We are a university research group that scouts vineyards for disease and yield. We need a small field robot to carry our sensors along the rows, built for our own trials.

1. Three robots a year.
2. It travels in a van bay 1,000 mm long, 800 mm wide and 950 mm high. Two people load it, so at most 70 kg without trial gear.
3. It turns round inside a 1.5 m row, and clears clods 100 mm high.
4. An operator walks behind with a game controller: at least 1 m/s on the flat. It climbs, and parks on, 15° grass slopes.
5. Three hours' work in the rows on one charge. 24 V electrics, drawing at most 690 W at full load.
6. It carries our standard sensors and 10 kg of trial gear. Students must be able to fix and move gear along the top without drilling. Network and 12 V power are available outside.
7. The sensors exist already: a stereo camera (1/4-20 thread), a canopy camera (four foot holes, 36 x 80 mm), a laser scanner (M5 side threads 60 mm apart) that must sweep an upright plane across the row, a satellite receiver (M12 stud) and a Mini-ITX computer board.
8. The drive and electrics stand dust, mud, wet grass and 35 °C in full sun. The sensors go out only in dry weather.
9. An emergency stop within reach. It holds itself when power fails, yet can be pushed with a flat battery.
10. Parts and outside work: at most €6,000 a robot, without sensors and computer.
11. A small sheet-metal and machine shop makes it. There is no money for moulds or dies, and students assemble and repair it with hand tools.

---

**What the rows ask of the drive**

I budget 53 kg for the robot with its standard sensors, but size the drive for 70 kg with trial gear, or 687 N. On a 15° slope with a rolling resistance of 0.08 it needs 687 × (0.26 + 0.08) ≈ 234 N. On wheels of 178 mm radius that is 21 N m a side.

Turning on the spot is harder, because the tyres scrub sideways. Each side must push with friction × 687 × 201.5 / 562 N at a radius of 0.178 m, which is 22 N m at a friction of 0.5, 35 at 0.8 and 48 at 1.1. So I want about 30 N m a side continuously and 60 for a few seconds.

**Turning inside a row**

Steered front wheels would scrub less. But with a wheelbase of 403 mm and 35° of lock, the rear axle's middle runs on a radius of 575 mm, and the outer front corner sweeps a circle of about 2.2 m. The row allows 1.5 m. Skid steering sweeps about 1.07 m, set by the rear bumper, and needs no steering joints. The track of 562 mm is wider than the wheelbase, which keeps the scrubbing torque down.

The tyres are bought 145/70-6 wheels, 356 mm in diameter. Below the axle's centre come 36.5 mm of bearing block, a 15 mm crossbar, a 3 mm floor and 5 mm of screw tip under the battery cradle, which leaves 118.5 mm of clearance. A 300 mm tyre would leave 90.5 mm and miss the target.

**Two motors for four wheels**

Four gearmotors would need no long chains, but they double the gearheads, brakes and driver channels, and the cost limit speaks against that. One 250 W brushed gearmotor a side drives one axle by chain, and a second chain drives the other axle.

The ratio is 30 × 25/15 = 50, so 3,000 rpm becomes 60 rpm, or 1.12 m/s. The gearhead's 19 N m becomes 31.7, about 30 after losses. The controller limits this to 27 for the sake of the 690 W, and allows 60 N m for 10 s.

On the 15-tooth sprocket, 19 N m pulls 19 / 0.0229 = 830 N, and 1,660 N at peak. That is much for a gearhead's overhung shaft, so the milled motor mount is a fork, with a 6002 bearing at the shaft's tip. The mount slides 6 mm on a jack screw to take up wear. The long chain has 104 links and an acetal idler that is set from above. Both chains are 06B, with a standard breaking load of 8.9 kN. The long one sees at most 60 / 0.0289 ≈ 2,080 N, when a single wheel takes the whole side's torque.

**Axles that live in mud**

Each axle runs in two UCP205 pillow blocks 120 mm apart. They align themselves, so a folded box is accurate enough to carry them. The axle is stainless 420, 25 mm thick, with a 30 mm collar, hardened and ground for the seal.

If two diagonal wheels carry everything, each has 343 N, plus 1.1 times that sideways at the ground. At the hub's keyway this gives (343 × 65 + 377 × 178) / 880 mm³ ≈ 100 MPa of bending, against a yield of about 345 even if annealed. The keyway's notch, the drive's torque and fatigue have yet to be reckoned in. The hub's boss covers the seal.

**A sealed box without welding**

A welded tube frame with covers would need a jig and many seams. A moulded shell needs a tool that three robots a year cannot pay for. I fold the hull from one 3 mm sheet of 5052 aluminium, and close its ends with 12 mm frames and screwed 2 mm panels. Four 6061 crossbars stiffen the floor and hold the threads for bearings and motors.

A sealed box has to lose its heat through its skin. Two 60 mm fans blow on the motors and stir the air against the walls. Each motor has a thermistor: the controller lowers the current from 100 °C and stops at 120 °C.

**A top that students can rebuild**

A plate with a grid of holes rarely has the hole where it is wanted. Slotted aluminium profile takes a nut anywhere, needs only sawing, drilling and tapping, and suits the no-drilling rule. A 25 mm deck frame carries two 20 mm rails, 685 mm long, and four posts.

The canopy camera stands on top of the tower and the stereo camera on a ledge in front. The scanner lies on its back at the rear, so that its plane stands upright across the row. A folded bumper reaches past its window, below the swept sector. Reversing at full speed, 70 kg bring ½ × 70 × 1.12² ≈ 44 J, and the bumper is meant to slide in the rails' slots to absorb it. It meets the window after 35 mm, so a screw torque that gives 44 / 0.035 ≈ 1,260 N of friction must be found.

**Power, stopping and leads**

The battery is a 25.6 V, 30 Ah lithium iron phosphate pack: 768 Wh. Work in the rows takes about 220 W, hence 3.5 h.

The stop button cuts the supply of the contactor's coil and of both brakes. The spring brakes give 0.6 × 50 = 30 N m a side, or 337 N at the ground, against 178 N of pull on a 15° slope. On the flat they slow the robot by about 337 / 70 = 4.8 m/s². One pull handle at the rear lifts both through Bowden cables, and its switch keeps the drive off.

The electronics are wired on a tray at the bench. Motors, socket plates, release switch and battery join it by plugs, and the isolator by two lugs. Outside leads loop over the deck's edge from sockets on the front panel, so no wire passes through the lid. There are no hoses.

**Making three a year**

Sheet parts are laser-cut and folded, which asks for constant thickness and for holes kept clear of bends or drilled after folding. Hubs, axles and seal carriers are turned. Motor mounts and idler forks are milled, and profiles sawn. The computer's case and the stereo camera's riser are printed in ASA. Wheels, bearings, chains, gearmotors, seals and most electrics are bought.

**Putting it together and opening it again**

1. Screw the crossbars into the hull. Stack each axle on the bench, bring it in through an open end and bolt it down.
2. Fit motors, chains, guards and end frames, then tension the chains.
3. Fit the battery cradle, the wired tray, the end panels and the battery.
4. Fit hubs and wheels.
5. Build the deck frame on the lid, close it with eight thumb screws, then add rails, tower and sensors.

With the lid off, the chains are set from above; the long chain's clamp screws need the battery out. The battery lifts out after one plug and four thumb screws. A motor change means lifting the tray as well.

**Check against the brief**

- Volume and tooling: met; no piece needs its own mould or die.
- Assembly and repair with hand tools: to be tested. The nuts in the sheets and the idler pins need a press, so the shop fits those.
- Size: met, at about 910 × 701 mm, and about 825 mm high at the canopy camera's worst tilt, in a bay of 1,000 × 800 × 950.
- Mass: the budget is 53 kg, but the pieces add up to about 60 kg. Under 70 kg either way; to be weighed.
- Turning circle: met, 1.07 m of 1.5. Clearance: met, 118.5 mm against 100, less a little tyre sag.
- Speed: met, 1.12 m/s against 1. Climbing and parking at 15°: met by calculation, to be tested on grass.
- Game controller: to be tested. It has to reach the robot through the router's Wi-Fi.
- Three hours: 3.5 h by calculation, but 768 / (220 + 22) = 3.2 h, with little to spare, if trial gear draws its full 20 W, which is about 22 W with the converter's loss. To be tested with that load. Three hours then take 95% of a new pack, so an aged one falls short: a larger one must be worked out.
- 24 V: met. 690 W: met by calculation outside the peaks, at 660 W, and open for the peaks. At full current the motors take 2 × 13 A × 24 V = 624 W, and the rest takes up to 24 + 54 = 78 W with every standard sensor on, 702 W in all, which is 12 W too many. For up to 10 s at peak the motors draw double. A charged battery gives more than 24 V, so outside those peaks the controller limits the motors' power, not just their current, to 560 W for the two. With 22 W for trial gear that makes 560 + 78 + 22 = 660 W, and leaves about 27 N m a side. That is less than the 30 I wanted, but enough for the slope's 21 and for the 22 of a turn on the spot at a friction of 0.5; more grip than about 0.6 calls on the peaks. Whether the limit also binds the peaks is a question for the buyer.
- 10 kg of gear, fixed without drilling: met. Midway between the deck's cross members, 98 N shared by the two rails bends each to about 9 MPa, against a yield of some 200. Network and 12 V outside: met. With its standard sensors the robot uses three ports of the switch and three outlets of the power box, so each has a fourth for trial gear. I limit that gear to 20 W so that the charge lasts.
- Sensor interfaces and upright scan: met. The tower masks part of the satellite receiver's sky. If it loses its fix in trials, its stand must be taller.
- Mud, wet and heat: to be tested. With a grey hull and lid I estimate the pack at 58 °C after three hours in full sun, against its limit of 60 °C. It then refuses a charge until it cools to 45 °C. Two degrees are too few for an estimate, so hull and lid are white, which takes up less of the sun's heat. The sum must be done again for white before the test.
- Emergency stop within reach: missed for an operator who walks behind, as the button is on the front panel. A second one, wired in series, must go at the rear where that operator can hit it, clear of the scanner's sweep. Its height, a bracket that keeps it safe from the bumper's blows, and a sealed way into the hull for its lead are still to be worked out. Holding without power and pushing with a flat battery: to be tested.
- Cost: not costed, so the €6,000 isn't shown; parts and outside work must be priced first. Two motors instead of four, stock bearings and chains, and folded sheet serve it.

Some weak spots stay open. At peak torque on two diagonal wheels I estimate 170 MPa in the floor, against a yield of 190. Repeated often, that exceeds the sheet's fatigue strength of about 115, so a thicker floor or wider crossbars must be worked out, then tested. The tyres run 11 mm from the walls, where mud can pack. If it jams them, the axles must be longer, for which the van has room. The bumper must be set back after a hard blow. Reaching the battery means lifting the lid with the whole sensor deck on it: a job for two, with trial gear off and the three front leads unplugged.

The model that follows doesn't have the second stop button yet, and it must be added before release.

design.py (build123d, millimetres) builds the pieces and their assembly, and ends with product, the parts list, where each made piece names the folder of its shop programs. Its other words: bodies: what moves as one, the first standing still; joins: how the copies of a body hold; joints: a tree, each at 0 in the pose drawn; holds_by: the pair that keeps a setting, or hand, or load; couples: gears, screws, belts and cables; rolls: how it runs on the floor; cables: drawn only; order: each copy with the way it comes from, and how far; show: about six seconds of the product at work; along: threaded on before the wire is fixed; carries: the load of its use; yearly: how many are made in a year; spec: the ratings, loads, sizes and flows of such a product; drives: what moves each axis; tools: tool points with their payload; harnesses: wires and cables with their ends, holds and runs, cut to length. Part 1 of 5:

FILE: design.py
"""Dassie, a skid-steered vineyard scouting rover. x is across, -y is forward, z is up."""
import math
from copy import deepcopy
from functools import cache

from build123d import *


# Wheels
TYRE_D, TYRE_W, TREAD_R, LUG_H, TREAD_REPEATS = 356, 138, 87, 8, 9
BEAD_D, RIM_LIP_D, RIM_W, RIM_WELL_D, RIM_T = 152.4, 174, 112, 132, 2  # 6 inch bead seat
RIM_DISC_T, WHEEL_PCD, WHEEL_BOLTS = 3, 80, 3
TRACK, WHEELBASE = 562, 403  # the long chains close with 3.6 to spare
AXLE_Y, AXLE_Z = WHEELBASE / 2, TYRE_D / 2
VALVE_TURN = 98  # from the key
SIDEWALL_RIBS, SIDEWALL_RIB_R = (0.38, 0.86), 1.2  # shares of the way from shoulder to bead

# Holes for screws, ISO 273 medium, and ISO 261 coarse pitches
CLEAR = {3: 3.4, 4: 4.5, 5: 5.5, 6: 6.6, 8: 9}
PITCH = {3: 0.5, 4: 0.7, 5: 0.8, 6: 1, 8: 1.25, 10: 1.5}
TAP_DRILL = {3: 2.5, 4: 3.3, 5: 4.2, 6: 5, 8: 6.8, 10: 8.5}
CLINCH_HOLE = {3: 4.2, 4: 5.4, 5: 6.4}
WASHER_M5 = (5.3, 10, 1)  # ISO 7089
SHEET = 2

# Axles; stations along x from the middle of the robot
BLOCK_H, BLOCK_BOLTS, BLOCK_FOOT = 36.5, 105, 15  # pillow block UCP205
BLOCK_X = (54, 174)
BLOCK_RING, BLOCK_COLLAR, BLOCK_SHORT, BLOCK_GRUB = 33.7, 19.8, 14.3, 14.8  # inner ring, its long and short ends, its grub screws
AXLE_D, COLLAR_D, SEAT_D, AXLE_PLAY = 25, 30, 22, 0.02  # the collar is the seal's track, and the shoulder of hub and outer bearing
AXLE_X, COLLAR_X, SHOULDER_X, AXLE_END_X = 34.5, BLOCK_X[1] + BLOCK_SHORT, 211, 264
AXLE_TAP, AXLE_DRILL, AXLE_CENTRE, AXLE_CHAMFER = 16, 21, 9, 0.8  # M8 in the outer end
SEAL_LEAD, KEY_PLAY = (0.8, 2), 0.2
SLEEVE_D, AXLE_SPACER_D, AXLE_SPACER_L, STACK_PLAY = 38, 33, 6, 0.1
CLIP_T, CLIP_GROOVE, CLIP_SLOT, CLIP_BACK, CLIP_LUG, CLIP_GAP = 1.2, 23.9, 1.3, 3, 4.4, 4.2  # DIN 471 for a shaft of 25
SPROCKET_KEY = (8, 7, 45, 4)  # DIN 6885 A: width, height, length, depth in the shaft
HUB_KEY, HUB_KEY_X = (6, 6, 45, 3.5), 238.5  # DIN 6885 A
HUB_L, HUB_BOSS_D, HUB_FLANGE_D, HUB_FLANGE_T, HUB_PILOT_D, HUB_PILOT_L = 54, 50, 100, 12, 50, 4  # the boss covers the seal and flings mud off
HUB_KEY_TOP, HUB_CHAMFER, HUB_FILLET, PILOT_PLAY, HUB_WASHER = 13.8, 0.5, 4, 0.2, (8.4, 30, 6)
DISC_X = SHOULDER_X + HUB_L - HUB_PILOT_L
CARRIER_D, CARRIER_T, CARRIER_BORE, CARRIER_PCD, CARRIER_CHAMFER = 74, 10, 38, 62, 0.8
CARRIER_HOLE, CARRIER_WASHER, WASHER_M8 = 5.5, (4.3, 9, 0.8), (8.4, 16, 1.6)  # wide holes let the seal centre on its axle
SEAL_D, SEAL_W, SEAL_SEAT = 47, 7, 7.5  # DIN 3760 30 x 47 x 7

# Chains, ISO 606 06B-1, and motors
CHAIN_PITCH, ROLLER_D, CHAIN_H, TOOTH_W, SPROCKET_L, SET_SCREW_AT = 9.525, 6.35, 8.26, 5.3, 25, 14
MOTOR_TEETH, DRIVE_TEETH, LINK_TEETH, DRIVE_LINKS, LINK_LINKS = 15, 25, 19, 40, 104
SPROCKET_KEY_X = BLOCK_X[1] - BLOCK_COLLAR - AXLE_SPACER_L - SPROCKET_L  # the hubs of an axle's two sprockets meet here
DRIVE_X, LINK_X = (SPROCKET_KEY_X + s * (SPROCKET_L - TOOTH_W / 2) for s in (-1, 1))  # planes of the chains
CLIP_X = SPROCKET_KEY_X - SPROCKET_L - STACK_PLAY - CLIP_T
MOTOR_CENTRES, MOTOR_RISE = 94, 17  # from its axle, and degrees above level
MOTOR_DY, MOTOR_DZ = (MOTOR_CENTRES * f(math.radians(MOTOR_RISE)) for f in (math.cos, math.sin))
MOTOR_X, MOTOR_Y, MOTOR_Z = 74, MOTOR_DY - AXLE_Y, AXLE_Z + MOTOR_DZ  # the gearhead's face
GEARHEAD, MOTOR_CAN, BRAKE, ENCODER = (70, 58), (76, 102), (64, 26), (46, 14)  # diameter and length
MOTOR_PILOT, MOTOR_PCD, MOTOR_SHAFT_D, MOTOR_SHAFT_L, MOTOR_COLLAR_D, MOTOR_SPACER_D = 36, 60, 15, 45, 17, 20
MOTOR_KEY, MOTOR_KEY_X = (5, 5, 22, 3), 91.5  # DIN 6885 A
MOTOR_LEAD_X, BRAKE_LEAD_X, ENCODER_LEAD_X = 5, -107, -115
OUTBOARD, OUTBOARD_RING, OUTBOARD_BALLS = (15, 32, 9), 20.4, (28, 4.7)  # bearing 6002 on the motor shaft's tip
MOTOR_SHAFT_FIT, MOTOR_SHAFT_TAP, MOTOR_WASHER = 0.01, (5, 12.5, 17), (5.5, 18, 2)  # the shaft is k6, with a DIN 332 D centre for its end screw
CHEEKS, CHEEK_HEAD, CHEEK_FLOOR, SCREW_ACCESS = (8, 35, 46), 28, 16, 9  # motor mount: the cheeks' faces from the gearhead
TOE_W, TOE_H, HEEL_H, HEEL_Y, TOE_SLOT = 18, 21, 31, 20, 8.4
MOTOR_TRAVEL, JACK_GAP, JACK_LUG = (-1, 6), 10, (20, 161)  # takes up 3% of the short chain; the jack screw's head bears on a lug of the end frame
TOE_X, JACK_H = MOTOR_X + TOE_W / 2, TOE_H / 2
IDLER_D, IDLER_L, IDLER_BORE, IDLER_PIN = 30, 15.4, 8.2, (8, 28)
IDLER_SAG, IDLER_TRAVEL = 27, (-20, 10)  # takes up one pitch of the long chain
FORK, FORK_GAP, FORK_TIP, FORK_THROAT, FORK_TOP = (30, 35), 16, 9, 17, 29  # idler fork; heights from its pin
FORK_MIDDLE, FORK_REAM, FORK_PILOT, FORK_VENT = 14.5, (7.98, 29), (7.8, 29.5), 4  # the roller's plane, and the pin's blind hole, from the fork's back
FORK_SCREWS, FORK_TAP, FORK_DRILL = [(23, -9), (23, 9)], 14, 17
IDLER_BAR, IDLER_SCREW_L = (20, 200, 12), 60
WEAR_PAD, WEAR_PAD_X, WEAR_SCREW = (31, 20, 3), 138, (129, 5)
LEVER_X, LEVER_R, LEVER_T, LEVER_BORE, LEVER_STOP = -101, 38, 3, 56, 25  # hand release of the brakes
BOWDEN_D, BOWDEN_TIE, RELEASE_PULL = 5, (110, 243), 13  # the long cable is tied to the left chain guard

# Body
BODY_W, HULL_T, HULL_TOP, HULL_FLANGE = 400, 3, 329, 32
AXLE_HOLE, BOLT_NOTCH = 44, 21  # the axle goes through the wall with its blocks lifted; a straight driver passes the flange
BODY_L = 600
BAR_W, BAR_H, BAR_L = 20, 15, 386  # floor stiffeners
BAR_END_SCREW_X = 187  # ties the outer bearing to the foot of the wall; the floor is drilled there after folding
BAR_SCREW_X = (-BAR_END_SCREW_X, -140, 0, 140, BAR_END_SCREW_X)
BAR_Y = [y + s * BLOCK_BOLTS / 2 for y in (-AXLE_Y, AXLE_Y) for s in (-1, 1)]
BAR_TOP = AXLE_Z - BLOCK_H
FLOOR_Z = BAR_TOP - BAR_H
HULL_Z = FLOOR_Z - HULL_T
WALL_X, END_Y = BODY_W / 2, BODY_L / 2
FRAME_T, FRAME_PLAY, FRAME_R, WINDOW_R = 12, 0.3, 4, 6  # end frames
FRAME_Y = END_Y - SHEET - FRAME_T / 2
HATCH_WINDOW, FRAME_EYE = (-178, 178, 139, 248), 46  # x from, to, z from, to; the eye takes the dome or the isolator
SIDE_HOLE, SIDE_TAP, SIDE_DRILL, TOP_TAP, TOP_DRILL = 4.8, 9, 12, 9.5, 11.2
SEAM_Z, SEAM_GAP = 259.5, 0.5
HATCH_SCREWS = [(x, z) for z in (131.5, 254) for x in (-185, 0, 185)] + [(x, 193) for x in (-192, 192)]
PANEL_SCREWS, BADGE_SCREWS = [(-175, 290), (175, 290)], [(-55, 191), (55, 191)]
SIDE_SCREW_Z = (141, 227, 313)  # the top one keeps clear of the bend
FLOOR_SCREW_X = (-115, 115)
GASKET_T, GASKET_SET, GASKET_END, GASKET_SIDE = 3, 2, 16, 19  # free and squeezed, and its width at the ends and sides
LID_SPACER = (5.3, 8, GASKET_SET)  # the lid is clamped on these, and the foam only seals
LID_Z = HULL_TOP + GASKET_SET
LID_TOP = LID_Z + SHEET
LID_SCREW_X, LID_HOLE = (-129, -43, 43, 129), 6
KNOB_D, KNOB_H, KNOB_NECK_D, KNOB_NECK_H, KNOB_SHANK, KNOB_CHAMFER = 17, 11, 13, 7, 11.5, 1.5  # lid screws, with knurled heads
KNOB_RELIEF_D, KNOB_RELIEF_W = 3.8, 2
AERIAL_X, AERIAL_Y, AERIAL_L, AERIAL_HOLE, SMA_HOLE = 183, -277, 193, 16, 6.5  # RP-SMA bulkhead

# Connector panel
SOCKET_PLATE, SOCKET_PLATE_AT, SOCKET_SCREWS = (103, 57, 8), (91.5, 289.5), (85, 43)
SOCKET_CUTOUT, SOCKET_TAP = (79, 38, 8), (3, 7.5, 9.5)  # in panel and frame alike; the plates' screws clamp the panel to the frame, in blind threads
NET_SOCKETS, NET_HOLE = [(-112, 290), (-72, 290)], 27.4
CHARGE_AT, PAYLOAD_AT, POWER_HOLE = (66, 285), (87, 294), 14.4
STOP_AT, STOP_HOLE = (115, 285), 16.2  # IEC 60947-5-1, 16 mm
DOME_AT, DOME_D, DOME_SCREWS = (0, 290.5), 41, 53
SOCKET_Y = -END_Y - SHEET
ISOLATOR_AT, ISOLATOR_HOLE, VENT_AT, VENT_HOLE = DOME_AT, 22.3, SOCKET_PLATE_AT, 12.3  # rear panel; the left chain's adjusters lie open from above
RELEASE_AT, RELEASE_HOLE = (0, 228), 14.3

# Inside
GUARD_X, GUARD_T, GUARD_L, GUARD_FLANGE, GUARD_SCREW_Y = 128, 3, 250, 32, 90
IDLER_X = GUARD_X + GUARD_T + FORK_MIDDLE
BATTERY, BATTERY_SOCKET = (190, 126, 182), (-70, 161)
CRADLE_L, CRADLE_LIP, CRADLE_TAB, CRADLE_NOTCH, BATTERY_PLAY = 240, 14, 28, 34, 1
STRAP_W, STRAP_T, STRAP_SCREW = 72, 3, (111.5, 26)
PAD, PAD_T, PAD_SET = (150, 40), 6, 4  # foam, free and squeezed
BATTERY_Z = FLOOR_Z + SHEET
BATTERY_TOP = BATTERY_Z + BATTERY[2]
TRAY_W, TRAY_L, TRAY_LIP, TRAY_RELIEF, TRAY_Z = 332, 480, 13, 7, 259
TRAY_WINDOW, TOOL_HOLE = (196, 132, 3), 18  # the battery lifts out, and the chains are set, through the tray
TRAY_TOP = TRAY_Z + SHEET
STRAP_H = BATTERY_TOP + PAD_SET - TRAY_TOP
EAR_T = 3  # lugs of the bought units
UNITS = {  # middle on the tray, half the distance of its two screws, and its heading
    "Main fuse": (-128, 172, 24, 0), "Fuse block": (-52, 191, 28, 0), "Contactor": (12, 205, 27, 0), "Motor driver": (108, 200, 44, 0),
    "Converter": (119, -140, 39, 90), "Router": (14, -167, 61, 0), "Inertial sensor": (-128, -223, 21, 0)}
FAN, FAN_T, FAN_SCREWS, FAN_BORE, FAN_GUARD_T = 60, 25, 50, 57, 1.6
FANS = [(-48, -99, 0), (48, 99, -90)]  # middle and heading; each blows down on a motor, and stirs the air against the hull
BOARD, BOARD_AT, BOARD_HOLES, BOARD_HOLE, BOARD_POST = (100, 76, 1.6), (-107, -170), (90, 66), 3.2, 10
GROMMET_HOLE, FEEDBACK_X = 30, (BRAKE_LEAD_X + ENCODER_LEAD_X) / 2
GROMMETS = [(s * x, s * MOTOR_Y) for s in (1, -1) for x in (MOTOR_LEAD_X, FEEDBACK_X)]
TIE_SLOT, TIE_BRIDGE = (7, 3), 9
TIES = {  # x, y and heading of each bridge
    "first": (-104, 112, 35), "second": (-42, 134, 10), "third": (30, 152, 0), "tail": (52, 186, 90), "supply": (42, 137, 0), "branch": (86, 104, 90), "corner": (150, -137, 90),
    "drive": (100, -84, 20), "nose": (-18, -216, 0), "cheek": (72, -216, 0), "inner": (84, -118, 60), "isolator": (-92, 222, 30)}
TRAY_MOUNTS = {  # tie mounts, where the chain guards lie under the tray
    "left front": (-131, -52, 90), "left rear": (-131, 56, 90), "right front": (131, -48, 90), "right rear": (131, 52, 90), "edge front": (152, -52, 90), "edge rear": (152, 40, 90)}

# Deck and tower: slotted profile, slot 6
DECK_BAR, DECK_W, DECK_L = 25, 390, 520
PROFILE, SLOT_W, SLOT_LIP, CORE_HOLE, PROFILE_WEB, PROFILE_R = 20, 6.2, 1.6, 4.2, 1.1, {20: 1.5, 25: 2.4}
SLOT_ROOM = {20: (5.5, 3.5), 25: (7.5, 4.2)}  # half the width under the lips, and half the core
DECK_X, DECK_Y, DECK_Z = (DECK_W - DECK_BAR) / 2, (DECK_L - DECK_BAR) / 2, LID_TOP + DECK_BAR / 2
DECK_TOP = LID_TOP + DECK_BAR
CROSS_L = DECK_W - 2 * SHEET  # clear of the corner straps' bends
DECK_SCREW_X = (-150, 0, 150)
CORNER_LEGS, CORNER_H, CORNER_FRONT_SCREWS, CORNER_SIDE_SCREW = (72, 50), 22, (11, 41), 38
CORNER_FLANGE, CORNER_RELIEF, CORNER_TOP_SCREWS = 25, 5, (12, 32, 62)
TOWER_X, POST_Y, POST_L, POST_TAP = 64, (-30, 70), 240, 14
TOWER_Y = sum(POST_Y) / 2
RAIL_FRONT = -255
RAIL_L, RAIL_WASHER = 685, (6.4, 17, 3)  # the thick washer bridges the slot
RAIL_TOP = DECK_TOP + PROFILE
POST_TOP = RAIL_TOP + POST_L
CUBE, CUBE_W, CUBE_SCREW, CUBE_WALL, CUBE_BORE = 25, 24, 14, 4, 10.5  # corner blocks
TOP_T, BRACKET_T = 3, 3
SHELF_Z, SHELF_OUT, SHELF_SCREW_Z, SHELF_HOLE_Z, SHELF_HOLE = (474, 613), 58, (490, 597), (496, 543.5, 591), 8
STEREO, STEREO_Y, STEREO_Z, STEREO_BASE = (160, 31, 28), -97, 586, 112
LEDGE_W, LEDGE_WEB, LEDGE_Z, TRIPOD_HOLE = 46, 22, 562, 6.8  # 1/4-20 tripod screw
RISER_LIP, RISER_PLAY = (2, 3), 0.4
TRIPOD_Y = STEREO_Y + STEREO[1] / 2
CASE, CASE_DEEP, CASE_WALL, CASE_FLOOR, CASE_R, CASE_Z = 178, 44, 2.5, 4, 5, 500
CASE_Y = POST_Y[1] + PROFILE / 2
CASE_SCREWS, CASE_BOSS_D, CASE_BOSS_H, PORT_NOTCH, WAVE_GAP = 110, 10, 10, (-70, 60), 0.5
ITX = 170
CASE_BOSSES = [(x - ITX / 2, y - ITX / 2) for x, y in ((10.16, 6.35), (33.02, 163.83), (165.1, 6.35), (165.1, 163.83))]  # Mini-ITX holes
INSERT_D, INSERT_DEEP, SPACER_L, COVER_T, COVER_PLAY = 4, 7, 30, 2.4, 0.4
SINK_SCREWS, SINK_LEVEL = (79, 41), 13.6
SINK, SINK_AT, VENT_SLOT, VENT_PITCH, VENTS, VENTS_AT = (88, 50), (-8, -18), (26, 3), 6, 7, (-58, 42)
SWITCH, SWITCH_Y, SWITCH_SCREWS = (38, 110, 30), 160, (27, 21)
MOUNT, MOUNT_H = 19, 5
LID_MOUNTS = {  # x, y and heading of the tie mounts
    "switch supply": (-5, 112, 0), "computer right": (55, 208, 0), "computer left": (-45, 208, 0), "camera": (-40, 165, 145), "stereo": (85, 68, 25), "receiver": (80, 165, -25)}
DECK_MOUNTS = {"loop out": (DECK_X, -6, 0), "loop back": (DECK_X, 20, 0)}
FRAME_MOUNT = (152, 264)  # inside the front frame, for the aerials' pigtails
JUNCTION, JUNCTION_Y = (40, 64, 58), 20
JUNCTION_WAYS = (16, 30, 44)  # its outlets, out from the rail
SCANNER, SCANNER_Y, SCANNER_Z, SCANNER_SCREWS = (102, 100, 105), 380, 436, 60
SCANNER_PORT = (25, -58, -35)
ANGLE_H, ANGLE_FOOT = 72, 26
BUMPER_REACH, BUMPER_H, BUMPER_WINDOW = (-42, 150), 40, (96, 130)  # from the scanner's middle; it passes under the blind sector
BUMPER_W, BUMPER_FLANGE, BUMPER_RELIEF = 158, 25, 8
STAND_Y, STAND_W, STAND_H, STAND_X, STAND_SCREWS, STAND_HOLE = 205, 56, 61, (76, 49), 34, 12.5

# Canopy camera
FOOT, FOOT_H, FOOT_SCREWS = (54, 96), 26, (36, 80)
FOOT_Z = POST_TOP + TOP_T
NECK_H, CAMERA_TILT, LENS_V = 29, 18, 69
PIVOT_Z = FOOT_Z + FOOT_H + NECK_H
# Sections along the lens axis from the pivot: station, width, underside, top, corner radius
BACK_ROWS = [(-107, 52, 40, 98, 18), (-104, 66, 31, 105, 22), (-96, 74, 24, 108, 25), (-74, 78, 19, 110, 27), (-48.3, 79, 20, 110, 28)]
HOUSING_ROWS = [(-47.7, 79, 20, 110, 28), (0, 77, 26, 108, 29), (44, 72, 31, 104, 30), (57, 68, 35, 102, 29)]
HOOD_ROWS = [(-78, 88, 10, 127, 35), (-35, 89, 10, 125, 35), (10, 86, 10, 118.5, 35), (55, 81, 10, 115, 34), (97, 76, 10, 113, 33)]
HOOD_SIDE = [(-76, 135), (-67, 90), (-59, 83), (-34, 82), (-31, 71), (24, 68), (55, 74), (78, 80), (86, 92), (91, 108), (87, 135)]

UP = (Align.CENTER, Align.CENTER, Align.MIN)
DOWN = (Align.CENTER, Align.CENTER, Align.MAX)
X, Y, Z = Vector(1, 0, 0), Vector(0, 1, 0), Vector(0, 0, 1)
SIDES = (1, -1)


def place(origin, z=Z, x=None):
    return Location(Plane(origin=origin, z_dir=z, x_dir=x))


def grid(dx, dy, centre=(0, 0)):
    return [(centre[0] + a * dx / 2, centre[1] + b * dy / 2) for a in SIDES for b in SIDES]


def circle_of(d, count, start=0):
    return [(d / 2 * math.cos(a), d / 2 * math.sin(a)) for a in (math.radians(start + 360 * k / count) for k in range(count))]


def outline(points, plane=Plane.XZ):
    with BuildSketch(plane) as sketch:
        with BuildLine():
            Polyline(*points, close=True)
        make_face()
    return sketch.sketch


def folded(points, plane, t=SHEET, radius=None):
    """Section of a folded sheet: the metal lies left of the points, and the inside radius is one thickness unless given."""
    corners = [Vector(p) for p in points]
    lefts = [Z.cross(b - a).normalized() for a, b in zip(corners, corners[1:])]
    far = [p + n * t for p, n in zip(corners, [lefts[0], *(a + b for a, b in zip(lefts, lefts[1:])), lefts[-1]])]
    with BuildSketch(plane) as sketch:
        with BuildLine():
            Polyline(*corners, *far[::-1], close=True)
        make_face()
        for k in range(1, len(corners) - 1):
            inner, outer = (far[k], corners[k]) if lefts[k - 1].cross(lefts[k]).Z > 0 else (corners[k], far[k])
            fillet(sketch.vertices().sort_by_distance(inner)[0], radius or t)
            fillet(sketch.vertices().sort_by_distance(outer)[0], (radius or t) + t)
    return sketch.sketch


@cache
def tapped_hole(d, thread, drilled):
    """A blind thread down from z = 0, with its core hole and the drill's point."""
    core = TAP_DRILL[d] / 2
    with BuildPart() as hole:
        revolve(outline([(0, 0), (d / 2, 0), (d / 2, -thread), (core, -thread), (core, -drilled), (0, -drilled - 0.6 * core)]), Axis.Z)
    return hole.part


def pitch_radius(teeth):
    return CHAIN_PITCH / 2 / math.sin(math.pi / teeth)


IDLER_R = (CHAIN_H + IDLER_D) / 2  # to the chain's pins
IDLER_Z = AXLE_Z + pitch_radius(LINK_TEETH) - IDLER_SAG + IDLER_R
FLOOR_SCREWS = [(x, s * FRAME_Y) for s in (-1, 1) for x in FLOOR_SCREW_X]
BAR_SCREWS = [(x, y) for y in BAR_Y for x in BAR_SCREW_X]
TOE_BOLTS, HEEL_BOLTS = ([(s * TOE_X, s * y) for s in SIDES] for y in BAR_Y[:2])
WEAR_SCREWS = grid(2 * WEAR_SCREW[0], 2 * WEAR_SCREW[1])
GUARD_SCREWS = grid(2 * IDLER_X, 2 * GUARD_SCREW_Y)
STRAP_SCREWS = grid(2 * STRAP_SCREW[0], 2 * STRAP_SCREW[1])
UNIT_SCREWS = [(x + a, y + b) for x, y, ear, heading in UNITS.values() for a, b in circle_of(2 * ear, 2, heading)]
FAN_FIXINGS = [spot for x, y, _ in FANS for spot in grid(FAN_SCREWS, FAN_SCREWS, (x, y))]
LID_SCREWS = [(x, s * FRAME_Y) for s in (-1, 1) for x in LID_SCREW_X]
DECK_SCREWS = [(x, s * DECK_Y) for s in (-1, 1) for x in DECK_SCREW_X]
AERIALS = [(s * AERIAL_X, AERIAL_Y) for s in SIDES]
PLATE_CENTRES = [(s * SOCKET_PLATE_AT[0], SOCKET_PLATE_AT[1]) for s in (-1, 1)]
SOCKET_PLATE_SCREWS = [p for centre in PLATE_CENTRES for p in grid(*SOCKET_SCREWS, centre)]


# ---------------------------------------------------------------- Body

@cache
def make_hull():
    high, lip = HULL_TOP - HULL_Z, WALL_X - HULL_FLANGE
    section = [(-lip, high), (-WALL_X, high), (-WALL_X, 0), (WALL_X, 0), (WALL_X, high), (lip, high)]
    with BuildPart() as hull:
        extrude(folded(section, Plane.XZ, HULL_T, FRAME_R), amount=END_Y - SHEET, both=True)
        with BuildSketch(Plane.YZ):
            with Locations([(s * AXLE_Y, AXLE_Z - HULL_Z) for s in SIDES]):
                Circle(AXLE_HOLE / 2)
                with Locations(circle_of(CARRIER_PCD, 3, 90)):
                    Circle(CLINCH_HOLE[4] / 2)
            with Locations([(s * FRAME_Y, z - HULL_Z) for s in SIDES for z in SIDE_SCREW_Z]):
                Circle(SIDE_HOLE / 2)
        extrude(amount=WALL_X, both=True, mode=Mode.SUBTRACT)
        with BuildSketch():  # holes in the floor
            for spots, d in ((FLOOR_SCREWS, CLEAR[4]), (BAR_SCREWS, CLEAR[6]), (GUARD_SCREWS, CLEAR[5]), (STRAP_SCREWS, CLINCH_HOLE[5])):
                with Locations(spots):
                    Circle(d / 2)
        extrude(amount=HULL_T, mode=Mode.SUBTRACT)
        with Locations([(x, y, high) for x, y in AERIALS]):
            Hole(SMA_HOLE / 2, HULL_T)
        with BuildSketch(Plane.XY.offset(high)):
            with Locations([(s * lip, y) for s in SIDES for y in BAR_Y]):
                SlotCenterToCenter(2 * (BLOCK_X[1] - lip), BOLT_NOTCH)
        extrude(amount=-HULL_T, mode=Mode.SUBTRACT)
    return hull.part


def window(x0, x1, z0, z1):
    with BuildSketch() as opening:
        with Locations(((x0 + x1) / 2, (z0 + z1) / 2)):
            RectangleRounded(abs(x1 - x0), z1 - z0, WINDOW_R)
    return opening.sketch


FRAME_X = WALL_X - HULL_T - FRAME_PLAY


@cache
def make_end_frame():
    """Closes the hull's end and takes the panel and lid screws; y is the height above the ground"""
    step, under = WALL_X - HULL_FLANGE - 0.5, HULL_TOP - HULL_T - 0.5
    half = [(FRAME_X, FLOOR_Z), (FRAME_X, under), (step, under), (step, HULL_TOP)]
    with BuildSketch() as hatchway:
        add(window(*HATCH_WINDOW))
        with Locations((TOE_X, 0)):
            Rectangle(*JACK_LUG, align=(Align.CENTER, Align.MIN), mode=Mode.SUBTRACT)
        fillet([v for v in hatchway.vertices() if abs(v.X - TOE_X) < JACK_LUG[0]], FRAME_R)
    with BuildPart() as frame:
        with BuildSketch() as plate:
            Polygon(*half, *[(-x, z) for x, z in half[::-1]], align=None)
            fillet([v for v in plate.vertices() if abs(v.X) > step + 1], FRAME_R + 0.5)
            add(hatchway.sketch, mode=Mode.SUBTRACT)
            with Locations(PLATE_CENTRES):
                RectangleRounded(*SOCKET_CUTOUT, mode=Mode.SUBTRACT)
            for spots, d in (([DOME_AT], FRAME_EYE), (HATCH_SCREWS, 4), (PANEL_SCREWS, 5), (grid(DOME_SCREWS, DOME_SCREWS, DOME_AT), CLEAR[3])):
                with Locations(spots):
                    Circle(d / 2, mode=Mode.SUBTRACT)
        extrude(amount=FRAME_T / 2, both=True)
        with Locations([(x, z, FRAME_T / 2) for x, z in SOCKET_PLATE_SCREWS]):
            add(tapped_hole(*SOCKET_TAP), mode=Mode.SUBTRACT)
        with Locations([place((s * FRAME_X, z, 0), X * s) for s in SIDES for z in SIDE_SCREW_Z]):
            add(tapped_hole(4, SIDE_TAP, SIDE_DRILL), mode=Mode.SUBTRACT)
        with Locations([place((x, HULL_TOP, 0), Y) for x in LID_SCREW_X]):
            add(tapped_hole(5, TOP_TAP, TOP_DRILL), mode=Mode.SUBTRACT)
        with Locations([place((x, FLOOR_Z, 0), -Y) for x in FLOOR_SCREW_X]):
            Hole(2, HATCH_WINDOW[2] - FLOOR_Z)
    return frame.part


def panel(z0, z1, holes):
    """An end sheet between two heights, with groups of round holes."""
    with BuildSketch() as sheet:
        with Locations((0, (z0 + z1) / 2)):
            RectangleRounded(BODY_W, z1 - z0, 1.5)
        for spots, d in holes:
            with Locations(spots):
                Circle(d / 2, mode=Mode.SUBTRACT)
    return sheet.sketch


@cache
def make_front_hatch():
    with BuildPart() as hatch:
        extrude(panel(HULL_Z, SEAM_Z, [(HATCH_SCREWS, CLEAR[4]), (BADGE_SCREWS, CLINCH_HOLE[3])]), amount=SHEET)
    return hatch.part


@cache
def make_connector_panel():
    holes = [(PANEL_SCREWS, CLEAR[5]), ([DOME_AT], DOME_D + 1), (grid(DOME_SCREWS, DOME_SCREWS, DOME_AT), CLEAR[3]), (SOCKET_PLATE_SCREWS, CLEAR[3])]
    with BuildPart() as strip:
        extrude(panel(SEAM_Z + SEAM_GAP, HULL_TOP, holes), amount=SHEET)
        with BuildSketch():
            with Locations(PLATE_CENTRES):
                RectangleRounded(*SOCKET_CUTOUT)
        extrude(amount=SHEET, mode=Mode.SUBTRACT)
    return strip.part


@cache
def make_rear_panel():
    holes = [(HATCH_SCREWS, CLEAR[4]), (PANEL_SCREWS, CLEAR[5]), ([(-VENT_AT[0], VENT_AT[1])], VENT_HOLE), ([RELEASE_AT], RELEASE_HOLE), ([ISOLATOR_AT], ISOLATOR_HOLE)]
    with BuildPart() as rear:
        extrude(panel(HULL_Z, HULL_TOP, holes), amount=SHEET)
    return rear.part


def socket_plate(centre, fittings):
    with BuildPart() as plate:
        with BuildSketch():
            RectangleRounded(*SOCKET_PLATE)
            with Locations(grid(*SOCKET_SCREWS)):
                Circle(CLEAR[3] / 2, mode=Mode.SUBTRACT)
            for (x, z), d in fittings:
                with Locations((x - centre[0], z - centre[1])):
                    Circle(d / 2, mode=Mode.SUBTRACT)
        extrude(amount=SHEET)
    return plate.part


@cache
def make_data_plate():
    return socket_plate(PLATE_CENTRES[0], [(spot, NET_HOLE) for spot in NET_SOCKETS])


@cache
def make_power_plate():
    return socket_plate(PLATE_CENTRES[1], [(CHARGE_AT, POWER_HOLE), (PAYLOAD_AT, POWER_HOLE), (STOP_AT, STOP_HOLE)])


def lid_outline():
    with BuildSketch() as sheet:
        RectangleRounded(BODY_W, BODY_L, 3)
        with Locations(LID_SCREWS):
            Circle(LID_HOLE / 2, mode=Mode.SUBTRACT)
        with Locations(AERIALS):
            Circle(AERIAL_HOLE / 2, mode=Mode.SUBTRACT)
    return sheet.sketch


@cache
def make_lid():
    with BuildPart() as lid:
        extrude(lid_outline(), amount=SHEET)
        with Locations(DECK_SCREWS):
            Hole(CLEAR[5] / 2)
    return lid.part


@cache
def make_lid_gasket():
    with BuildPart() as gasket:
        extrude(lid_outline(), amount=GASKET_T)
        with BuildSketch() as opening:
            Rectangle(BODY_W - 2 * HULL_FLANGE, BODY_L - 2 * GASKET_END)
            Rectangle(BODY_W - 2 * GASKET_SIDE, DECK_L)
            fillet(opening.vertices(), WINDOW_R)
            with Locations(LID_SCREWS):
                Circle(LID_SPACER[1] / 2)
        extrude(amount=GASKET_T, mode=Mode.SUBTRACT)
    return gasket.part


@cache
def make_lid_screw():
    head, neck, top, c = KNOB_D / 2, KNOB_NECK_D / 2, KNOB_NECK_H + KNOB_H, KNOB_CHAMFER
    shank = [(0, -KNOB_SHANK), (1.9, -KNOB_SHANK), (2.5, 0.6 - KNOB_SHANK), (2.5, -KNOB_RELIEF_W), (KNOB_RELIEF_D / 2, -KNOB_RELIEF_W), (KNOB_RELIEF_D / 2, 0)]  # M5
    with BuildPart() as knob:
        revolve(outline([*shank, (neck, 0), (neck, KNOB_NECK_H), (head - c, KNOB_NECK_H), (head, KNOB_NECK_H + c), (head, top - c), (head - c, top), (0, top)]), Axis.Z)
    return knob.part


@cache
def make_floor_stiffener():
    with BuildPart() as bar:
        Box(BAR_L, BAR_W, BAR_H, align=DOWN)
        with Locations([(s * x, 0) for s in SIDES for x in BLOCK_X]):
            Hole(5)  # M10, for the pillow blocks
        with Locations([(x, 0) for x in BAR_SCREW_X]):
            Hole(3)  # M6
        with Locations([(s * TOE_X, 0) for s in SIDES]):
            Hole(4)  # M8, for a motor mount
        with Locations(WEAR_SCREWS):
            Hole(2)  # M4
    return bar.part


# ---------------------------------------------------------------- Drive

def keyway(key, station, shaft_d):
    """The floor of a keyway in the +x side of a shaft along z."""
    with BuildSketch(Plane.YZ.offset(shaft_d / 2 - key[3])) as floor:
        with Locations((0, station)):
            SlotOverall(key[2] + KEY_PLAY, key[0], rotation=90)
    return floor.sketch


@cache
def make_axle():
    r, track, seat, c = (AXLE_D - AXLE_PLAY) / 2, COLLAR_D / 2, (SEAT_D - AXLE_PLAY) / 2, AXLE_CHAMFER
    clip, collar, shoulder, end = (x - AXLE_X for x in (CLIP_X, COLLAR_X, SHOULDER_X, AXLE_END_X))
    groove = [(r, clip), (CLIP_GROOVE / 2, clip), (CLIP_GROOVE / 2, clip + CLIP_SLOT), (r, clip + CLIP_SLOT)]
    lead_in = [(track, shoulder - SEAL_LEAD[1]), (track - SEAL_LEAD[0], shoulder)]  # for the seal's lip
    with BuildPart() as axle:
        revolve(outline([(0, 0), (r - c, 0), (r, c), *groove, (r, collar), (track, collar), *lead_in, (seat, shoulder), (seat, end - c), (seat - c, end), (0, end)]), Axis.Z)
        extrude(keyway(SPROCKET_KEY, SPROCKET_KEY_X - AXLE_X, AXLE_D), amount=r, mode=Mode.SUBTRACT)
        extrude(keyway(HUB_KEY, HUB_KEY_X - AXLE_X, SEAT_D), amount=r, mode=Mode.SUBTRACT)
        with Locations((0, 0, end)):
            add(tapped_hole(8, AXLE_TAP, AXLE_DRILL), mode=Mode.SUBTRACT)
            Cone(0, AXLE_CENTRE / 2, AXLE_CENTRE / 2 * math.sqrt(3), align=DOWN, mode=Mode.SUBTRACT)  # 60 degree centre
    return axle.part


def bush(bore, d, length):
    with BuildPart() as ring:
        Cylinder(d / 2, length, align=UP)
        Hole(bore / 2)
        chamfer(ring.edges().filter_by(GeomType.CIRCLE), HUB_CHAMFER)
    return ring.part


def key_top(key, bore):
    return bore / 2 + key[1] - key[3] + 0.3


AXLE_SPACER = (AXLE_D, AXLE_SPACER_D, AXLE_SPACER_L)
AXLE_SLEEVE = (AXLE_D, SLEEVE_D, SPROCKET_L)
MOTOR_SPACER_X = DRIVE_X + TOOTH_W / 2
OUTBOARD_X = MOTOR_X + CHEEKS[2] - OUTBOARD[2]  # flush with the cheek, and 1 beyond the shaft's tip
MOTOR_SPACER = (MOTOR_SHAFT_D + STACK_PLAY, MOTOR_SPACER_D, round(OUTBOARD_X - MOTOR_SPACER_X, 1))


@cache
def make_axle_spacer():
    return bush(*AXLE_SPACER)


@cache
def make_axle_sleeve():
    """Takes the drive sprocket's place on the axles that have none."""
    with BuildPart() as sleeve:
        add(bush(*AXLE_SLEEVE))
        Box(key_top(SPROCKET_KEY, AXLE_D), SPROCKET_KEY[0], SPROCKET_L, align=(Align.MIN, Align.CENTER, Align.MIN), mode=Mode.SUBTRACT)
    return sleeve.part


@cache
def make_motor_spacer():
    return bush(*MOTOR_SPACER)


HUB_FACE = HUB_L - HUB_PILOT_L
HUB_BACK = HUB_FACE - HUB_FLANGE_T


@cache
def make_hub():
    bore, boss, flange, pilot = SEAT_D / 2, HUB_BOSS_D / 2, HUB_FLANGE_D / 2, (HUB_PILOT_D - PILOT_PLAY) / 2
    with BuildPart() as hub:
        with BuildSketch(Plane.XZ) as section:
            Polygon((bore, 0), (boss, 0), (boss, HUB_BACK), (flange, HUB_BACK), (flange, HUB_FACE), (pilot, HUB_FACE), (pilot, HUB_L), (bore, HUB_L), align=None)
            fillet(section.vertices().sort_by_distance((boss, HUB_BACK))[0], HUB_FILLET)
            for corner in ((bore, 0), (boss, 0), (flange, HUB_BACK), (flange, HUB_FACE), (pilot, HUB_L), (bore, HUB_L)):
                chamfer(section.vertices().sort_by_distance(corner)[0], HUB_CHAMFER)
        revolve(axis=Axis.Z)
        Box(HUB_KEY_TOP, HUB_KEY[0], HUB_L, align=(Align.MIN, Align.CENTER, Align.MIN), mode=Mode.SUBTRACT)
        with Locations(circle_of(WHEEL_PCD, WHEEL_BOLTS)):
            Hole(4)  # M8
    return hub.part


@cache
def make_seal_carrier():
    with BuildPart() as carrier:
        Cylinder(CARRIER_D / 2, CARRIER_T, align=UP)
        with Locations((0, 0, CARRIER_T)):
            CounterBoreHole(CARRIER_BORE / 2, SEAL_D / 2, SEAL_SEAT)
        chamfer(carrier.edges().group_by(Axis.Z)[-1], CARRIER_CHAMFER)
        with Locations(circle_of(CARRIER_PCD, 3)):
            Hole(CARRIER_HOLE / 2)
    return carrier.part


MOTOR_H = BLOCK_H + MOTOR_DZ
TOE_END = AXLE_Y + JACK_GAP + FRAME_T / 2 - FRAME_Y
TOE_SLOTS = [s * BLOCK_BOLTS / 2 - sum(MOTOR_TRAVEL) / 2 for s in (-1, 1)]
TOE_SLOT_L = MOTOR_TRAVEL[1] - MOTOR_TRAVEL[0]


@cache
def make_motor_mount():
    """Carries the gearhead on one cheek and the shaft's tip in the other. Its toe lies under the axle, and slides on two floor stiffeners to tension the chain."""
    (inner, gap, outer), top, neck = CHEEKS, MOTOR_H + CHEEK_HEAD, MOTOR_DY - CHEEK_HEAD
    fork = [(0, 0), (outer, 0), (outer, top), (gap, top), (gap, CHEEK_FLOOR), (TOE_W, CHEEK_FLOOR), (TOE_W, HEEL_H), (inner, HEEL_H), (inner, top), (0, top)]
    toe = [(TOE_END, 0), (neck, 0), (neck, HEEL_H), (HEEL_Y, HEEL_H), (HEEL_Y, TOE_H), (TOE_END, TOE_H)]
    pilot, seat, c = MOTOR_PILOT / 2, OUTBOARD[1] / 2, HUB_CHAMFER
    with BuildPart() as bores:
        revolve(outline([(0, 0), (pilot + c, 0), (pilot, c), (pilot, gap), (seat + c, gap), (seat, gap + c), (seat, outer - c), (seat + c, outer), (0, outer)]), Axis.Z)
    with BuildPart() as mount:
        extrude(outline(fork, Plane.XZ.offset(-MOTOR_DY)), amount=CHEEK_HEAD, both=True)
        extrude(outline(toe, Plane.YZ), amount=TOE_W, dir=X)
        with Locations(place((0, MOTOR_DY, MOTOR_H), X)):
            add(bores.part, mode=Mode.SUBTRACT)
        with Locations([place((outer, MOTOR_DY + y, MOTOR_H + z), X) for y, z in circle_of(MOTOR_PCD, 4, 45)]):
            CounterBoreHole(CLEAR[5] / 2, SCREW_ACCESS / 2, outer - gap)
        with BuildSketch():
            with Locations([(TOE_W / 2, y) for y in TOE_SLOTS]):
                SlotCenterToCenter(TOE_SLOT_L, TOE_SLOT, rotation=90)
        extrude(amount=HEEL_H, mode=Mode.SUBTRACT)
        with Locations(place((TOE_W / 2, TOE_END, JACK_H), -Y)):
            Hole(3, TOE_SLOTS[0] - TOE_END)  # M6, for the jack screw
    return mount.part


@cache
def make_chain_guard():
    """Walls off the long chain, and carries its idler and the electronics tray."""
    high, line = TRAY_Z - FLOOR_Z, IDLER_X - GUARD_X
    with BuildPart() as guard:
        extrude(folded([(GUARD_FLANGE, high), (0, high), (0, 0), (GUARD_FLANGE, 0)], Plane.XZ, GUARD_T), amount=GUARD_L / 2, both=True)
        for z, d in ((GUARD_T, CLINCH_HOLE[5]), (high, CLEAR[5])):
            with Locations([(line, s * GUARD_SCREW_Y, z) for s in SIDES]):
                Hole(d / 2, GUARD_T)
        with Locations((line, 0, high)):
            Hole(CLEAR[8] / 2, GUARD_T)
        with BuildSketch(Plane.YZ):
            with Locations([(y, IDLER_Z + z + sum(IDLER_TRAVEL) / 2 - FLOOR_Z) for z, y in FORK_SCREWS]):
                SlotCenterToCenter(IDLER_TRAVEL[1] - IDLER_TRAVEL[0], CLEAR[5], rotation=90)
        extrude(amount=GUARD_T, mode=Mode.SUBTRACT)
    return guard.part


@cache
def make_idler_roller():
    return bush(IDLER_BORE, IDLER_D, IDLER_L)


@cache
def make_idler_fork():
    """The pin is pressed into a blind hole from the back, z = 0, and the guard to which that is clamped shuts it in. The idler screw bears on the top, +x."""
    (wide, deep), seat, pilot, c = FORK, FORK_REAM[0] / 2, FORK_PILOT[0] / 2, HUB_CHAMFER
    pin_hole = [(0, 0), (seat + c, 0), (seat, c), (seat, FORK_REAM[1]), (pilot, FORK_REAM[1]), (pilot, FORK_PILOT[1]), (0, FORK_PILOT[1] + 0.6 * pilot)]
    with BuildPart() as fork:
        with Locations((-FORK_TIP, 0, 0)):
            Box(FORK_TIP + FORK_TOP, wide, deep, align=(Align.MIN, Align.CENTER, Align.MIN))
        with Locations((-FORK_TIP, 0, FORK_MIDDLE)):
            Box(FORK_TIP + FORK_THROAT, wide, FORK_GAP, align=(Align.MIN, Align.CENTER, Align.CENTER), mode=Mode.SUBTRACT)
        revolve(outline(pin_hole), Axis.Z, mode=Mode.SUBTRACT)
        Hole(FORK_VENT / 2)  # for a drift
        with Locations([place((x, y, 0), -Z) for x, y in FORK_SCREWS]):
            add(tapped_hole(5, FORK_TAP, FORK_DRILL), mode=Mode.SUBTRACT)
    return fork.part


@cache
def make_idler_bar():
    """Spreads the idler screw's thrust along the guard's flange, and is the nut of the tray's screws."""
    with BuildPart() as bar:
        Box(*IDLER_BAR, align=DOWN)
        Hole(4)  # M8
        with GridLocations(0, 2 * GUARD_SCREW_Y, 1, 2):
            Hole(2.5)  # M5
    return bar.part


@cache
def make_wear_pad():
    """The long chain's slack run glides on it over a floor stiffener."""
    with BuildPart() as pad:
        with BuildSketch():
            RectangleRounded(*WEAR_PAD[:2], 2)
            with Locations([(x - WEAR_PAD_X, y) for x, y in WEAR_SCREWS[:2]]):
                Circle(CLEAR[4] / 2, mode=Mode.SUBTRACT)
        extrude(amount=WEAR_PAD[2])
    return pad.part


# ---------------------------------------------------------------- Battery and electronics

def channel(half, lip, plane):
    """Section of a sheet on z = 0 with both edges folded: up if the lip is positive, and then half is measured outside."""
    return folded([(-half, lip), (-half, 0), (half, 0), (half, lip)], plane)


@cache
def make_battery_cradle():
    end, side = (size / 2 + BATTERY_PLAY + SHEET for size in BATTERY[:2])
    with BuildPart() as cradle:
        extrude(channel(side, CRADLE_LIP, Plane.YZ), amount=CRADLE_L / 2, both=True)
        with GridLocations(CRADLE_L, 0, 2, 1):
            Box(CRADLE_L - 2 * end + 6 * SHEET, CRADLE_NOTCH, 2 * SHEET, mode=Mode.SUBTRACT)
        extrude(channel(end, CRADLE_LIP, Plane.XZ), amount=CRADLE_TAB / 2, both=True)
        with Locations(STRAP_SCREWS):
            Hole(CLEAR[5] / 2)
    return cradle.part


@cache
def make_battery_strap():
    end, side = CRADLE_L / 2, BATTERY[0] / 2 + BATTERY_PLAY
    with BuildPart() as strap:
        extrude(folded([(-end, 0), (-side, 0), (-side, STRAP_H), (side, STRAP_H), (side, 0), (end, 0)], Plane.XZ, STRAP_T), amount=STRAP_W / 2, both=True)
        with Locations(STRAP_SCREWS):
            Hole(CLEAR[6] / 2)
    return strap.part


@cache
def make_battery_pad():
    with BuildPart() as pad:
        with BuildSketch():
            RectangleRounded(*PAD, WINDOW_R)
        extrude(amount=PAD_T)
    return pad.part


@cache
def make_electronics_tray():
    tool_holes = HEEL_BOLTS + [(s * IDLER_X, 0) for s in SIDES]
    with BuildPart() as tray:
        extrude(channel(TRAY_L / 2 - SHEET, -TRAY_LIP, Plane.YZ), amount=TRAY_W / 2 - TRAY_RELIEF, both=True)
        extrude(channel(TRAY_W / 2 - SHEET, -TRAY_LIP, Plane.XZ), amount=TRAY_L / 2 - TRAY_RELIEF, both=True)
        with BuildSketch():
            RectangleRounded(*TRAY_WINDOW)
            for spots, d in ((GUARD_SCREWS, CLEAR[6]), (STRAP_SCREWS, CLINCH_HOLE[5]), (UNIT_SCREWS + FAN_FIXINGS, CLINCH_HOLE[4]), (grid(*BOARD_HOLES, BOARD_AT), CLINCH_HOLE[3]),
                             (GROMMETS, GROMMET_HOLE), ([fan[:2] for fan in FANS], FAN_BORE), (tool_holes, TOOL_HOLE)):
                with Locations(spots):
                    Circle(d / 2)
            with Locations([Location((x, y), heading) for x, y, heading in TIES.values()]):  # bridges for cable ties
                with GridLocations(0, TIE_BRIDGE, 1, 2):
                    SlotOverall(*TIE_SLOT)
        extrude(amount=SHEET, mode=Mode.SUBTRACT)
    return tray.part


@cache
def make_controller_board():
    with BuildPart() as board:
        with BuildSketch():
            Rectangle(*BOARD[:2])
            with Locations(grid(*BOARD_HOLES)):
                Circle(BOARD_HOLE / 2, mode=Mode.SUBTRACT)
        extrude(amount=BOARD[2])
    return board.part

# ---------------------------------------------------------------- Deck and tower

@cache
def profile_section(size):
    (room, core), face = SLOT_ROOM[size], size / 2
    half = [(face, SLOT_W / 2), (face - SLOT_LIP, SLOT_W / 2), (face - SLOT_LIP, room), (room + PROFILE_WEB, room), (core, core - PROFILE_WEB)]
    with BuildSketch() as section:
        RectangleRounded(size, size, PROFILE_R[size])
        with PolarLocations(0, 4):
            Polygon(*half, *[(a, -b) for a, b in half[::-1]], align=None, mode=Mode.SUBTRACT)
        Circle(CORE_HOLE / 2, mode=Mode.SUBTRACT)
    return section.sketch


@cache
def make_deck_cross_member():
    with BuildPart() as member:
        extrude(profile_section(DECK_BAR), amount=CROSS_L / 2, both=True)
    return member.part


@cache
def make_deck_side_member():
    with BuildPart() as member:
        extrude(profile_section(DECK_BAR), amount=DECK_L / 2 - DECK_BAR, both=True)
    return member.part


RAIL_HOLES = [s * DECK_Y - RAIL_FRONT for s in (-1, 1)]


@cache
def make_payload_rail():
    with BuildPart() as rail:
        extrude(profile_section(PROFILE), amount=RAIL_L)
        with Locations([place((0, 0, z), X) for z in RAIL_HOLES]):
            Hole(CLEAR[5] / 2)
    return rail.part


@cache
def make_tower_post():
    with BuildPart() as post:
        extrude(profile_section(PROFILE), amount=POST_L)
        with Locations((0, 0, POST_L)):
            Hole(2.5, POST_TAP)  # M5 in the core
    return post.part


def round_tips(part, across, along, ends=(0, -1), radius=3, t=SHEET):
    """Rounds the free corners of a folded sheet: its short edges that lie furthest along an axis."""
    groups = part.edges().filter_by(across).filter_by(lambda e: abs(e.length - t) < 0.01).group_by(along)
    fillet([e for k in ends for e in groups[k]], radius)


def corner_screws(up=1):
    """A corner strap's screws; its top flange lies toward up along z."""
    return [*[place((x, 0, 0), -Y, X) for x in CORNER_FRONT_SCREWS], place((0, CORNER_SIDE_SCREW, 0), -X, Y),
            *[place((x, DECK_BAR / 2 + SHEET, up * (DECK_BAR / 2 + SHEET)), Z * up, X) for x in CORNER_TOP_SCREWS]]


@cache
def make_corner_strap():
    top = DECK_BAR / 2 + SHEET
    knee = top - 2 * SHEET
    with BuildPart() as strap:
        extrude(folded([(0, CORNER_LEGS[1]), (0, 0), (CORNER_LEGS[0], 0)], Plane.XY).moved(Pos(0, 0, knee)), amount=CORNER_H, dir=-Z)
        round_tips(strap, Axis.X, Axis.Y, [-1], 2)
        extrude(folded([(CORNER_FLANGE, top), (0, top), (0, 0)], Plane.YZ).moved(Pos(CORNER_RELIEF, 0, 0)), amount=CORNER_LEGS[0] - CORNER_RELIEF, dir=X)
        round_tips(strap, Axis.Z, Axis.Y, [-1], 2)
        with Locations(corner_screws()):
            Hole(CLEAR[5] / 2, SHEET)
    return strap.part


@cache
def make_mirrored_corner_strap():
    with BuildPart() as strap:
        add(make_corner_strap())
        mirror(about=Plane.XY, mode=Mode.REPLACE)
    return strap.part


@cache
def make_corner_block():
    """Its back, y = 0, lies on a post and its underside on a rail."""
    with BuildPart() as block:
        Box(CUBE_W, CUBE, CUBE, align=(Align.CENTER, Align.MIN, Align.MIN))
        with Locations(place((0, CUBE_SCREW, CUBE)), place((0, CUBE, CUBE_SCREW), Y)):
            CounterBoreHole(CLEAR[5] / 2, CUBE_BORE / 2, CUBE - CUBE_WALL)
    return block.part


TOWER_W, TOWER_L = 2 * TOWER_X + PROFILE, POST_Y[1] - POST_Y[0] + PROFILE


@cache
def make_top_plate():
    with BuildPart() as plate:
        with BuildSketch():
            RectangleRounded(TOWER_W, TOWER_L, 3)
            with Locations(grid(TOWER_W - PROFILE, TOWER_L - PROFILE)):
                Circle(CLEAR[5] / 2, mode=Mode.SUBTRACT)
            with Locations(grid(*FOOT_SCREWS)):
                Circle(CLINCH_HOLE[4] / 2, mode=Mode.SUBTRACT)
        extrude(amount=TOP_T)
    return plate.part


@cache
def make_side_shelf():
    low, high = 0, SHELF_Z[1] - SHELF_Z[0]
    with BuildPart() as shelf:
        extrude(folded([(-SHELF_OUT, low), (0, low), (0, high), (-SHELF_OUT, high)], Plane.XZ, BRACKET_T), amount=TOWER_L / 2, both=True)
        round_tips(shelf, Axis.Z, Axis.X, [0], WINDOW_R, BRACKET_T)
        with BuildSketch(Plane.YZ):
            with Locations([(y - TOWER_Y, z - SHELF_Z[0]) for y in POST_Y for z in SHELF_SCREW_Z]):
                Circle(CLEAR[5] / 2)
            with Locations([(0, z - SHELF_Z[0]) for z in SHELF_HOLE_Z]):
                Circle(SHELF_HOLE / 2)
        extrude(amount=-BRACKET_T, mode=Mode.SUBTRACT)
    return shelf.part


LEDGE_Y = POST_Y[0] - PROFILE / 2


@cache
def make_camera_ledge():
    middle = STEREO_Z - LEDGE_Z
    with BuildPart() as ledge:
        extrude(folded([(STEREO_Y - LEDGE_Y, -BRACKET_T), (0, -BRACKET_T), (0, middle)], Plane.YZ, BRACKET_T), amount=LEDGE_W / 2, both=True)
        round_tips(ledge, Axis.Z, Axis.Y, [0], t=BRACKET_T)
        with BuildSketch(Plane.XZ):
            with Locations((0, middle)):
                RectangleRounded(TOWER_W, LEDGE_WEB, 3)
                with GridLocations(2 * TOWER_X, 0, 2, 1):
                    Circle(CLEAR[5] / 2, mode=Mode.SUBTRACT)
        extrude(amount=BRACKET_T)
        with Locations((0, TRIPOD_Y - LEDGE_Y)):
            Hole(TRIPOD_HOLE / 2)
    return ledge.part


@cache
def make_camera_riser():
    """Its lips lap the stereo camera's rim, and keep it from turning on its screw."""
    seat, room = STEREO_Z - STEREO[2] / 2 - LEDGE_Z, STEREO[1] + RISER_PLAY
    with BuildPart() as riser:
        with BuildSketch():
            RectangleRounded(LEDGE_W, room + 2 * RISER_LIP[0], 1)
            Circle(TRIPOD_HOLE / 2, mode=Mode.SUBTRACT)
        extrude(amount=seat + RISER_LIP[1])
        with Locations((0, 0, seat)):
            Box(LEDGE_W, room, RISER_LIP[1], align=UP, mode=Mode.SUBTRACT)
    return riser.part


@cache
def make_computer_case():
    """Lies on its floor; upright on the tower, +y is up and -x is the side of the ports."""
    inside = CASE - 2 * CASE_WALL
    with BuildPart() as case:
        with BuildSketch():
            RectangleRounded(CASE, CASE, CASE_R)
        extrude(amount=CASE_DEEP)
        chamfer(case.edges().group_by(Axis.Z)[0], 0.6)
        with BuildSketch(Plane.XY.offset(CASE_FLOOR)):
            RectangleRounded(inside, inside, CASE_R - CASE_WALL)
        extrude(amount=CASE_DEEP, mode=Mode.SUBTRACT)
        with Locations((-CASE / 2, sum(PORT_NOTCH) / 2, CASE_BOSS_H + 1)):
            Box(4 * CASE_WALL, PORT_NOTCH[1] - PORT_NOTCH[0], CASE_DEEP, align=UP, mode=Mode.SUBTRACT)
        with Locations([(x, y, CASE_BOSS_H) for x, y in CASE_BOSSES]):
            Cylinder(CASE_BOSS_D / 2, CASE_BOSS_H - CASE_FLOOR, align=DOWN)
            Hole(INSERT_D / 2, INSERT_DEEP)
        with Locations(grid(2 * TOWER_X, CASE_SCREWS)):
            Hole(CLEAR[5] / 2)
    return case.part


@cache
def make_computer_cover():
    size = CASE - 2 * (CASE_WALL + COVER_PLAY)
    with BuildPart() as cover:
        with BuildSketch():
            RectangleRounded(size, size, 3)
            with Locations((-SINK_AT[0], SINK_AT[1])):
                RectangleRounded(SINK[0] + 4, SINK[1] + 4, 2, mode=Mode.SUBTRACT)
            with Locations((-VENTS_AT[0], VENTS_AT[1])):
                with GridLocations(VENT_PITCH, 0, VENTS, 1):
                    SlotOverall(*VENT_SLOT, rotation=90, mode=Mode.SUBTRACT)
            with Locations(CASE_BOSSES):
                Circle(CLEAR[3] / 2 + 0.2, mode=Mode.SUBTRACT)
        extrude(amount=COVER_T)
    return cover.part


@cache
def make_scanner_angle():
    with BuildPart() as angle:
        extrude(folded([(0, ANGLE_H), (0, 0), (ANGLE_FOOT, 0)], Plane.XZ), amount=SCANNER[1] / 2, both=True)
        round_tips(angle, Axis.X, Axis.Z, [-1], WINDOW_R)
        round_tips(angle, Axis.Z, Axis.X, [-1])
        for y in (-SCANNER_SCREWS / 2, SCANNER_SCREWS / 2):
            with Locations(place((TOWER_X - SCANNER[0] / 2, y, 0)), place((0, y, SCANNER_Z - RAIL_TOP), X)):
                Hole(CLEAR[5] / 2)
    return angle.part


@cache
def make_scanner_bumper():
    """A channel under the rails that turns up behind the scanner's window, so that it meets a post first. A blow at full speed slides it in the rails' slots."""
    (near, far), side, down = BUMPER_REACH, BUMPER_W / 2 - BRACKET_T, BRACKET_T - BUMPER_FLANGE
    with BuildPart() as bumper:
        extrude(folded([(-side, down), (-side, 0), (side, 0), (side, down)], Plane.XZ, BRACKET_T).moved(Pos(0, near, 0)), amount=far - near - BUMPER_RELIEF, dir=Y)
        round_tips(bumper, Axis.X, Axis.Z, [0], 2 * WINDOW_R, BRACKET_T)
        extrude(folded([(near, 0), (far, 0), (far, BUMPER_H)], Plane.YZ, BRACKET_T), amount=BUMPER_W / 2 - BUMPER_RELIEF, both=True)
        round_tips(bumper, Axis.Y, Axis.Z, [-1], 2 * WINDOW_R, BRACKET_T)
        with BuildSketch():
            with Locations((0, sum(BUMPER_REACH) / 2)):
                RectangleRounded(*BUMPER_WINDOW, 2 * WINDOW_R)
            with Locations(grid(2 * TOWER_X, SCANNER_SCREWS)):
                Circle(CLEAR[5] / 2)
        extrude(amount=BRACKET_T, mode=Mode.SUBTRACT)
    return bumper.part


@cache
def make_receiver_stand():
    toe, web = STAND_X
    with BuildPart() as stand:
        extrude(folded([(-toe, 0), (-web, 0), (-web, STAND_H), (web, STAND_H), (web, 0), (toe, 0)], Plane.XZ, BRACKET_T), amount=STAND_W / 2, both=True)
        round_tips(stand, Axis.Z, Axis.X, t=BRACKET_T)
        Hole(STAND_HOLE / 2)
        with Locations(grid(2 * TOWER_X, STAND_SCREWS)):
            Hole(CLEAR[5] / 2)
    return stand.part


# ---------------------------------------------------------------- Bought: wheels

# Lugs seen from above: (round the tyre, across it), each with its sipes
LONG_LUG = [(-26, -7), (-8, -9), (2, 16), (10, 26), (13, 72), (-11, 72), (-12, 36), (-19, 24)]
SHORT_LUG = [(-16, 20), (2, 16), (9, 36), (11, 72), (-8, 72), (-9, 40)]
LONG_SIPES = [[(-4, 41), (5, 41), (6, 55), (-4, 55)], [(-16, 2), (-11, 1), (0, 30), (-5, 32)]]
SHORT_SIPES = [[(-6, 27), (-2, 26), (4, 54), (-1, 54)]]
AIR = [(70, 46), (88, 48), (108, 61), (126, 61), (142, 51), (156, 32), (163, 11)]  # half the room in the tyre


def carcass():
    crown, wide, bead = TYRE_D / 2 - LUG_H, TYRE_W / 2, RIM_W / 2
    shoulder = (crown - 23, wide - 12)
    with BuildSketch(Plane.XZ) as section:
        with BuildLine():
            ThreePointArc((shoulder[0], -shoulder[1]), (crown, 0), shoulder)
            sidewalls = [ThreePointArc((shoulder[0], s * shoulder[1]), (118, s * wide), (RIM_LIP_D / 2, s * bead)) for s in SIDES]
            Polyline((RIM_LIP_D / 2, bead), (BEAD_D / 2, bead), (BEAD_D / 2, -bead), (RIM_LIP_D / 2, -bead))
        make_face()
        with Locations([wall @ share for wall in sidewalls for share in SIDEWALL_RIBS]):
            Circle(SIDEWALL_RIB_R)
    return section.sketch
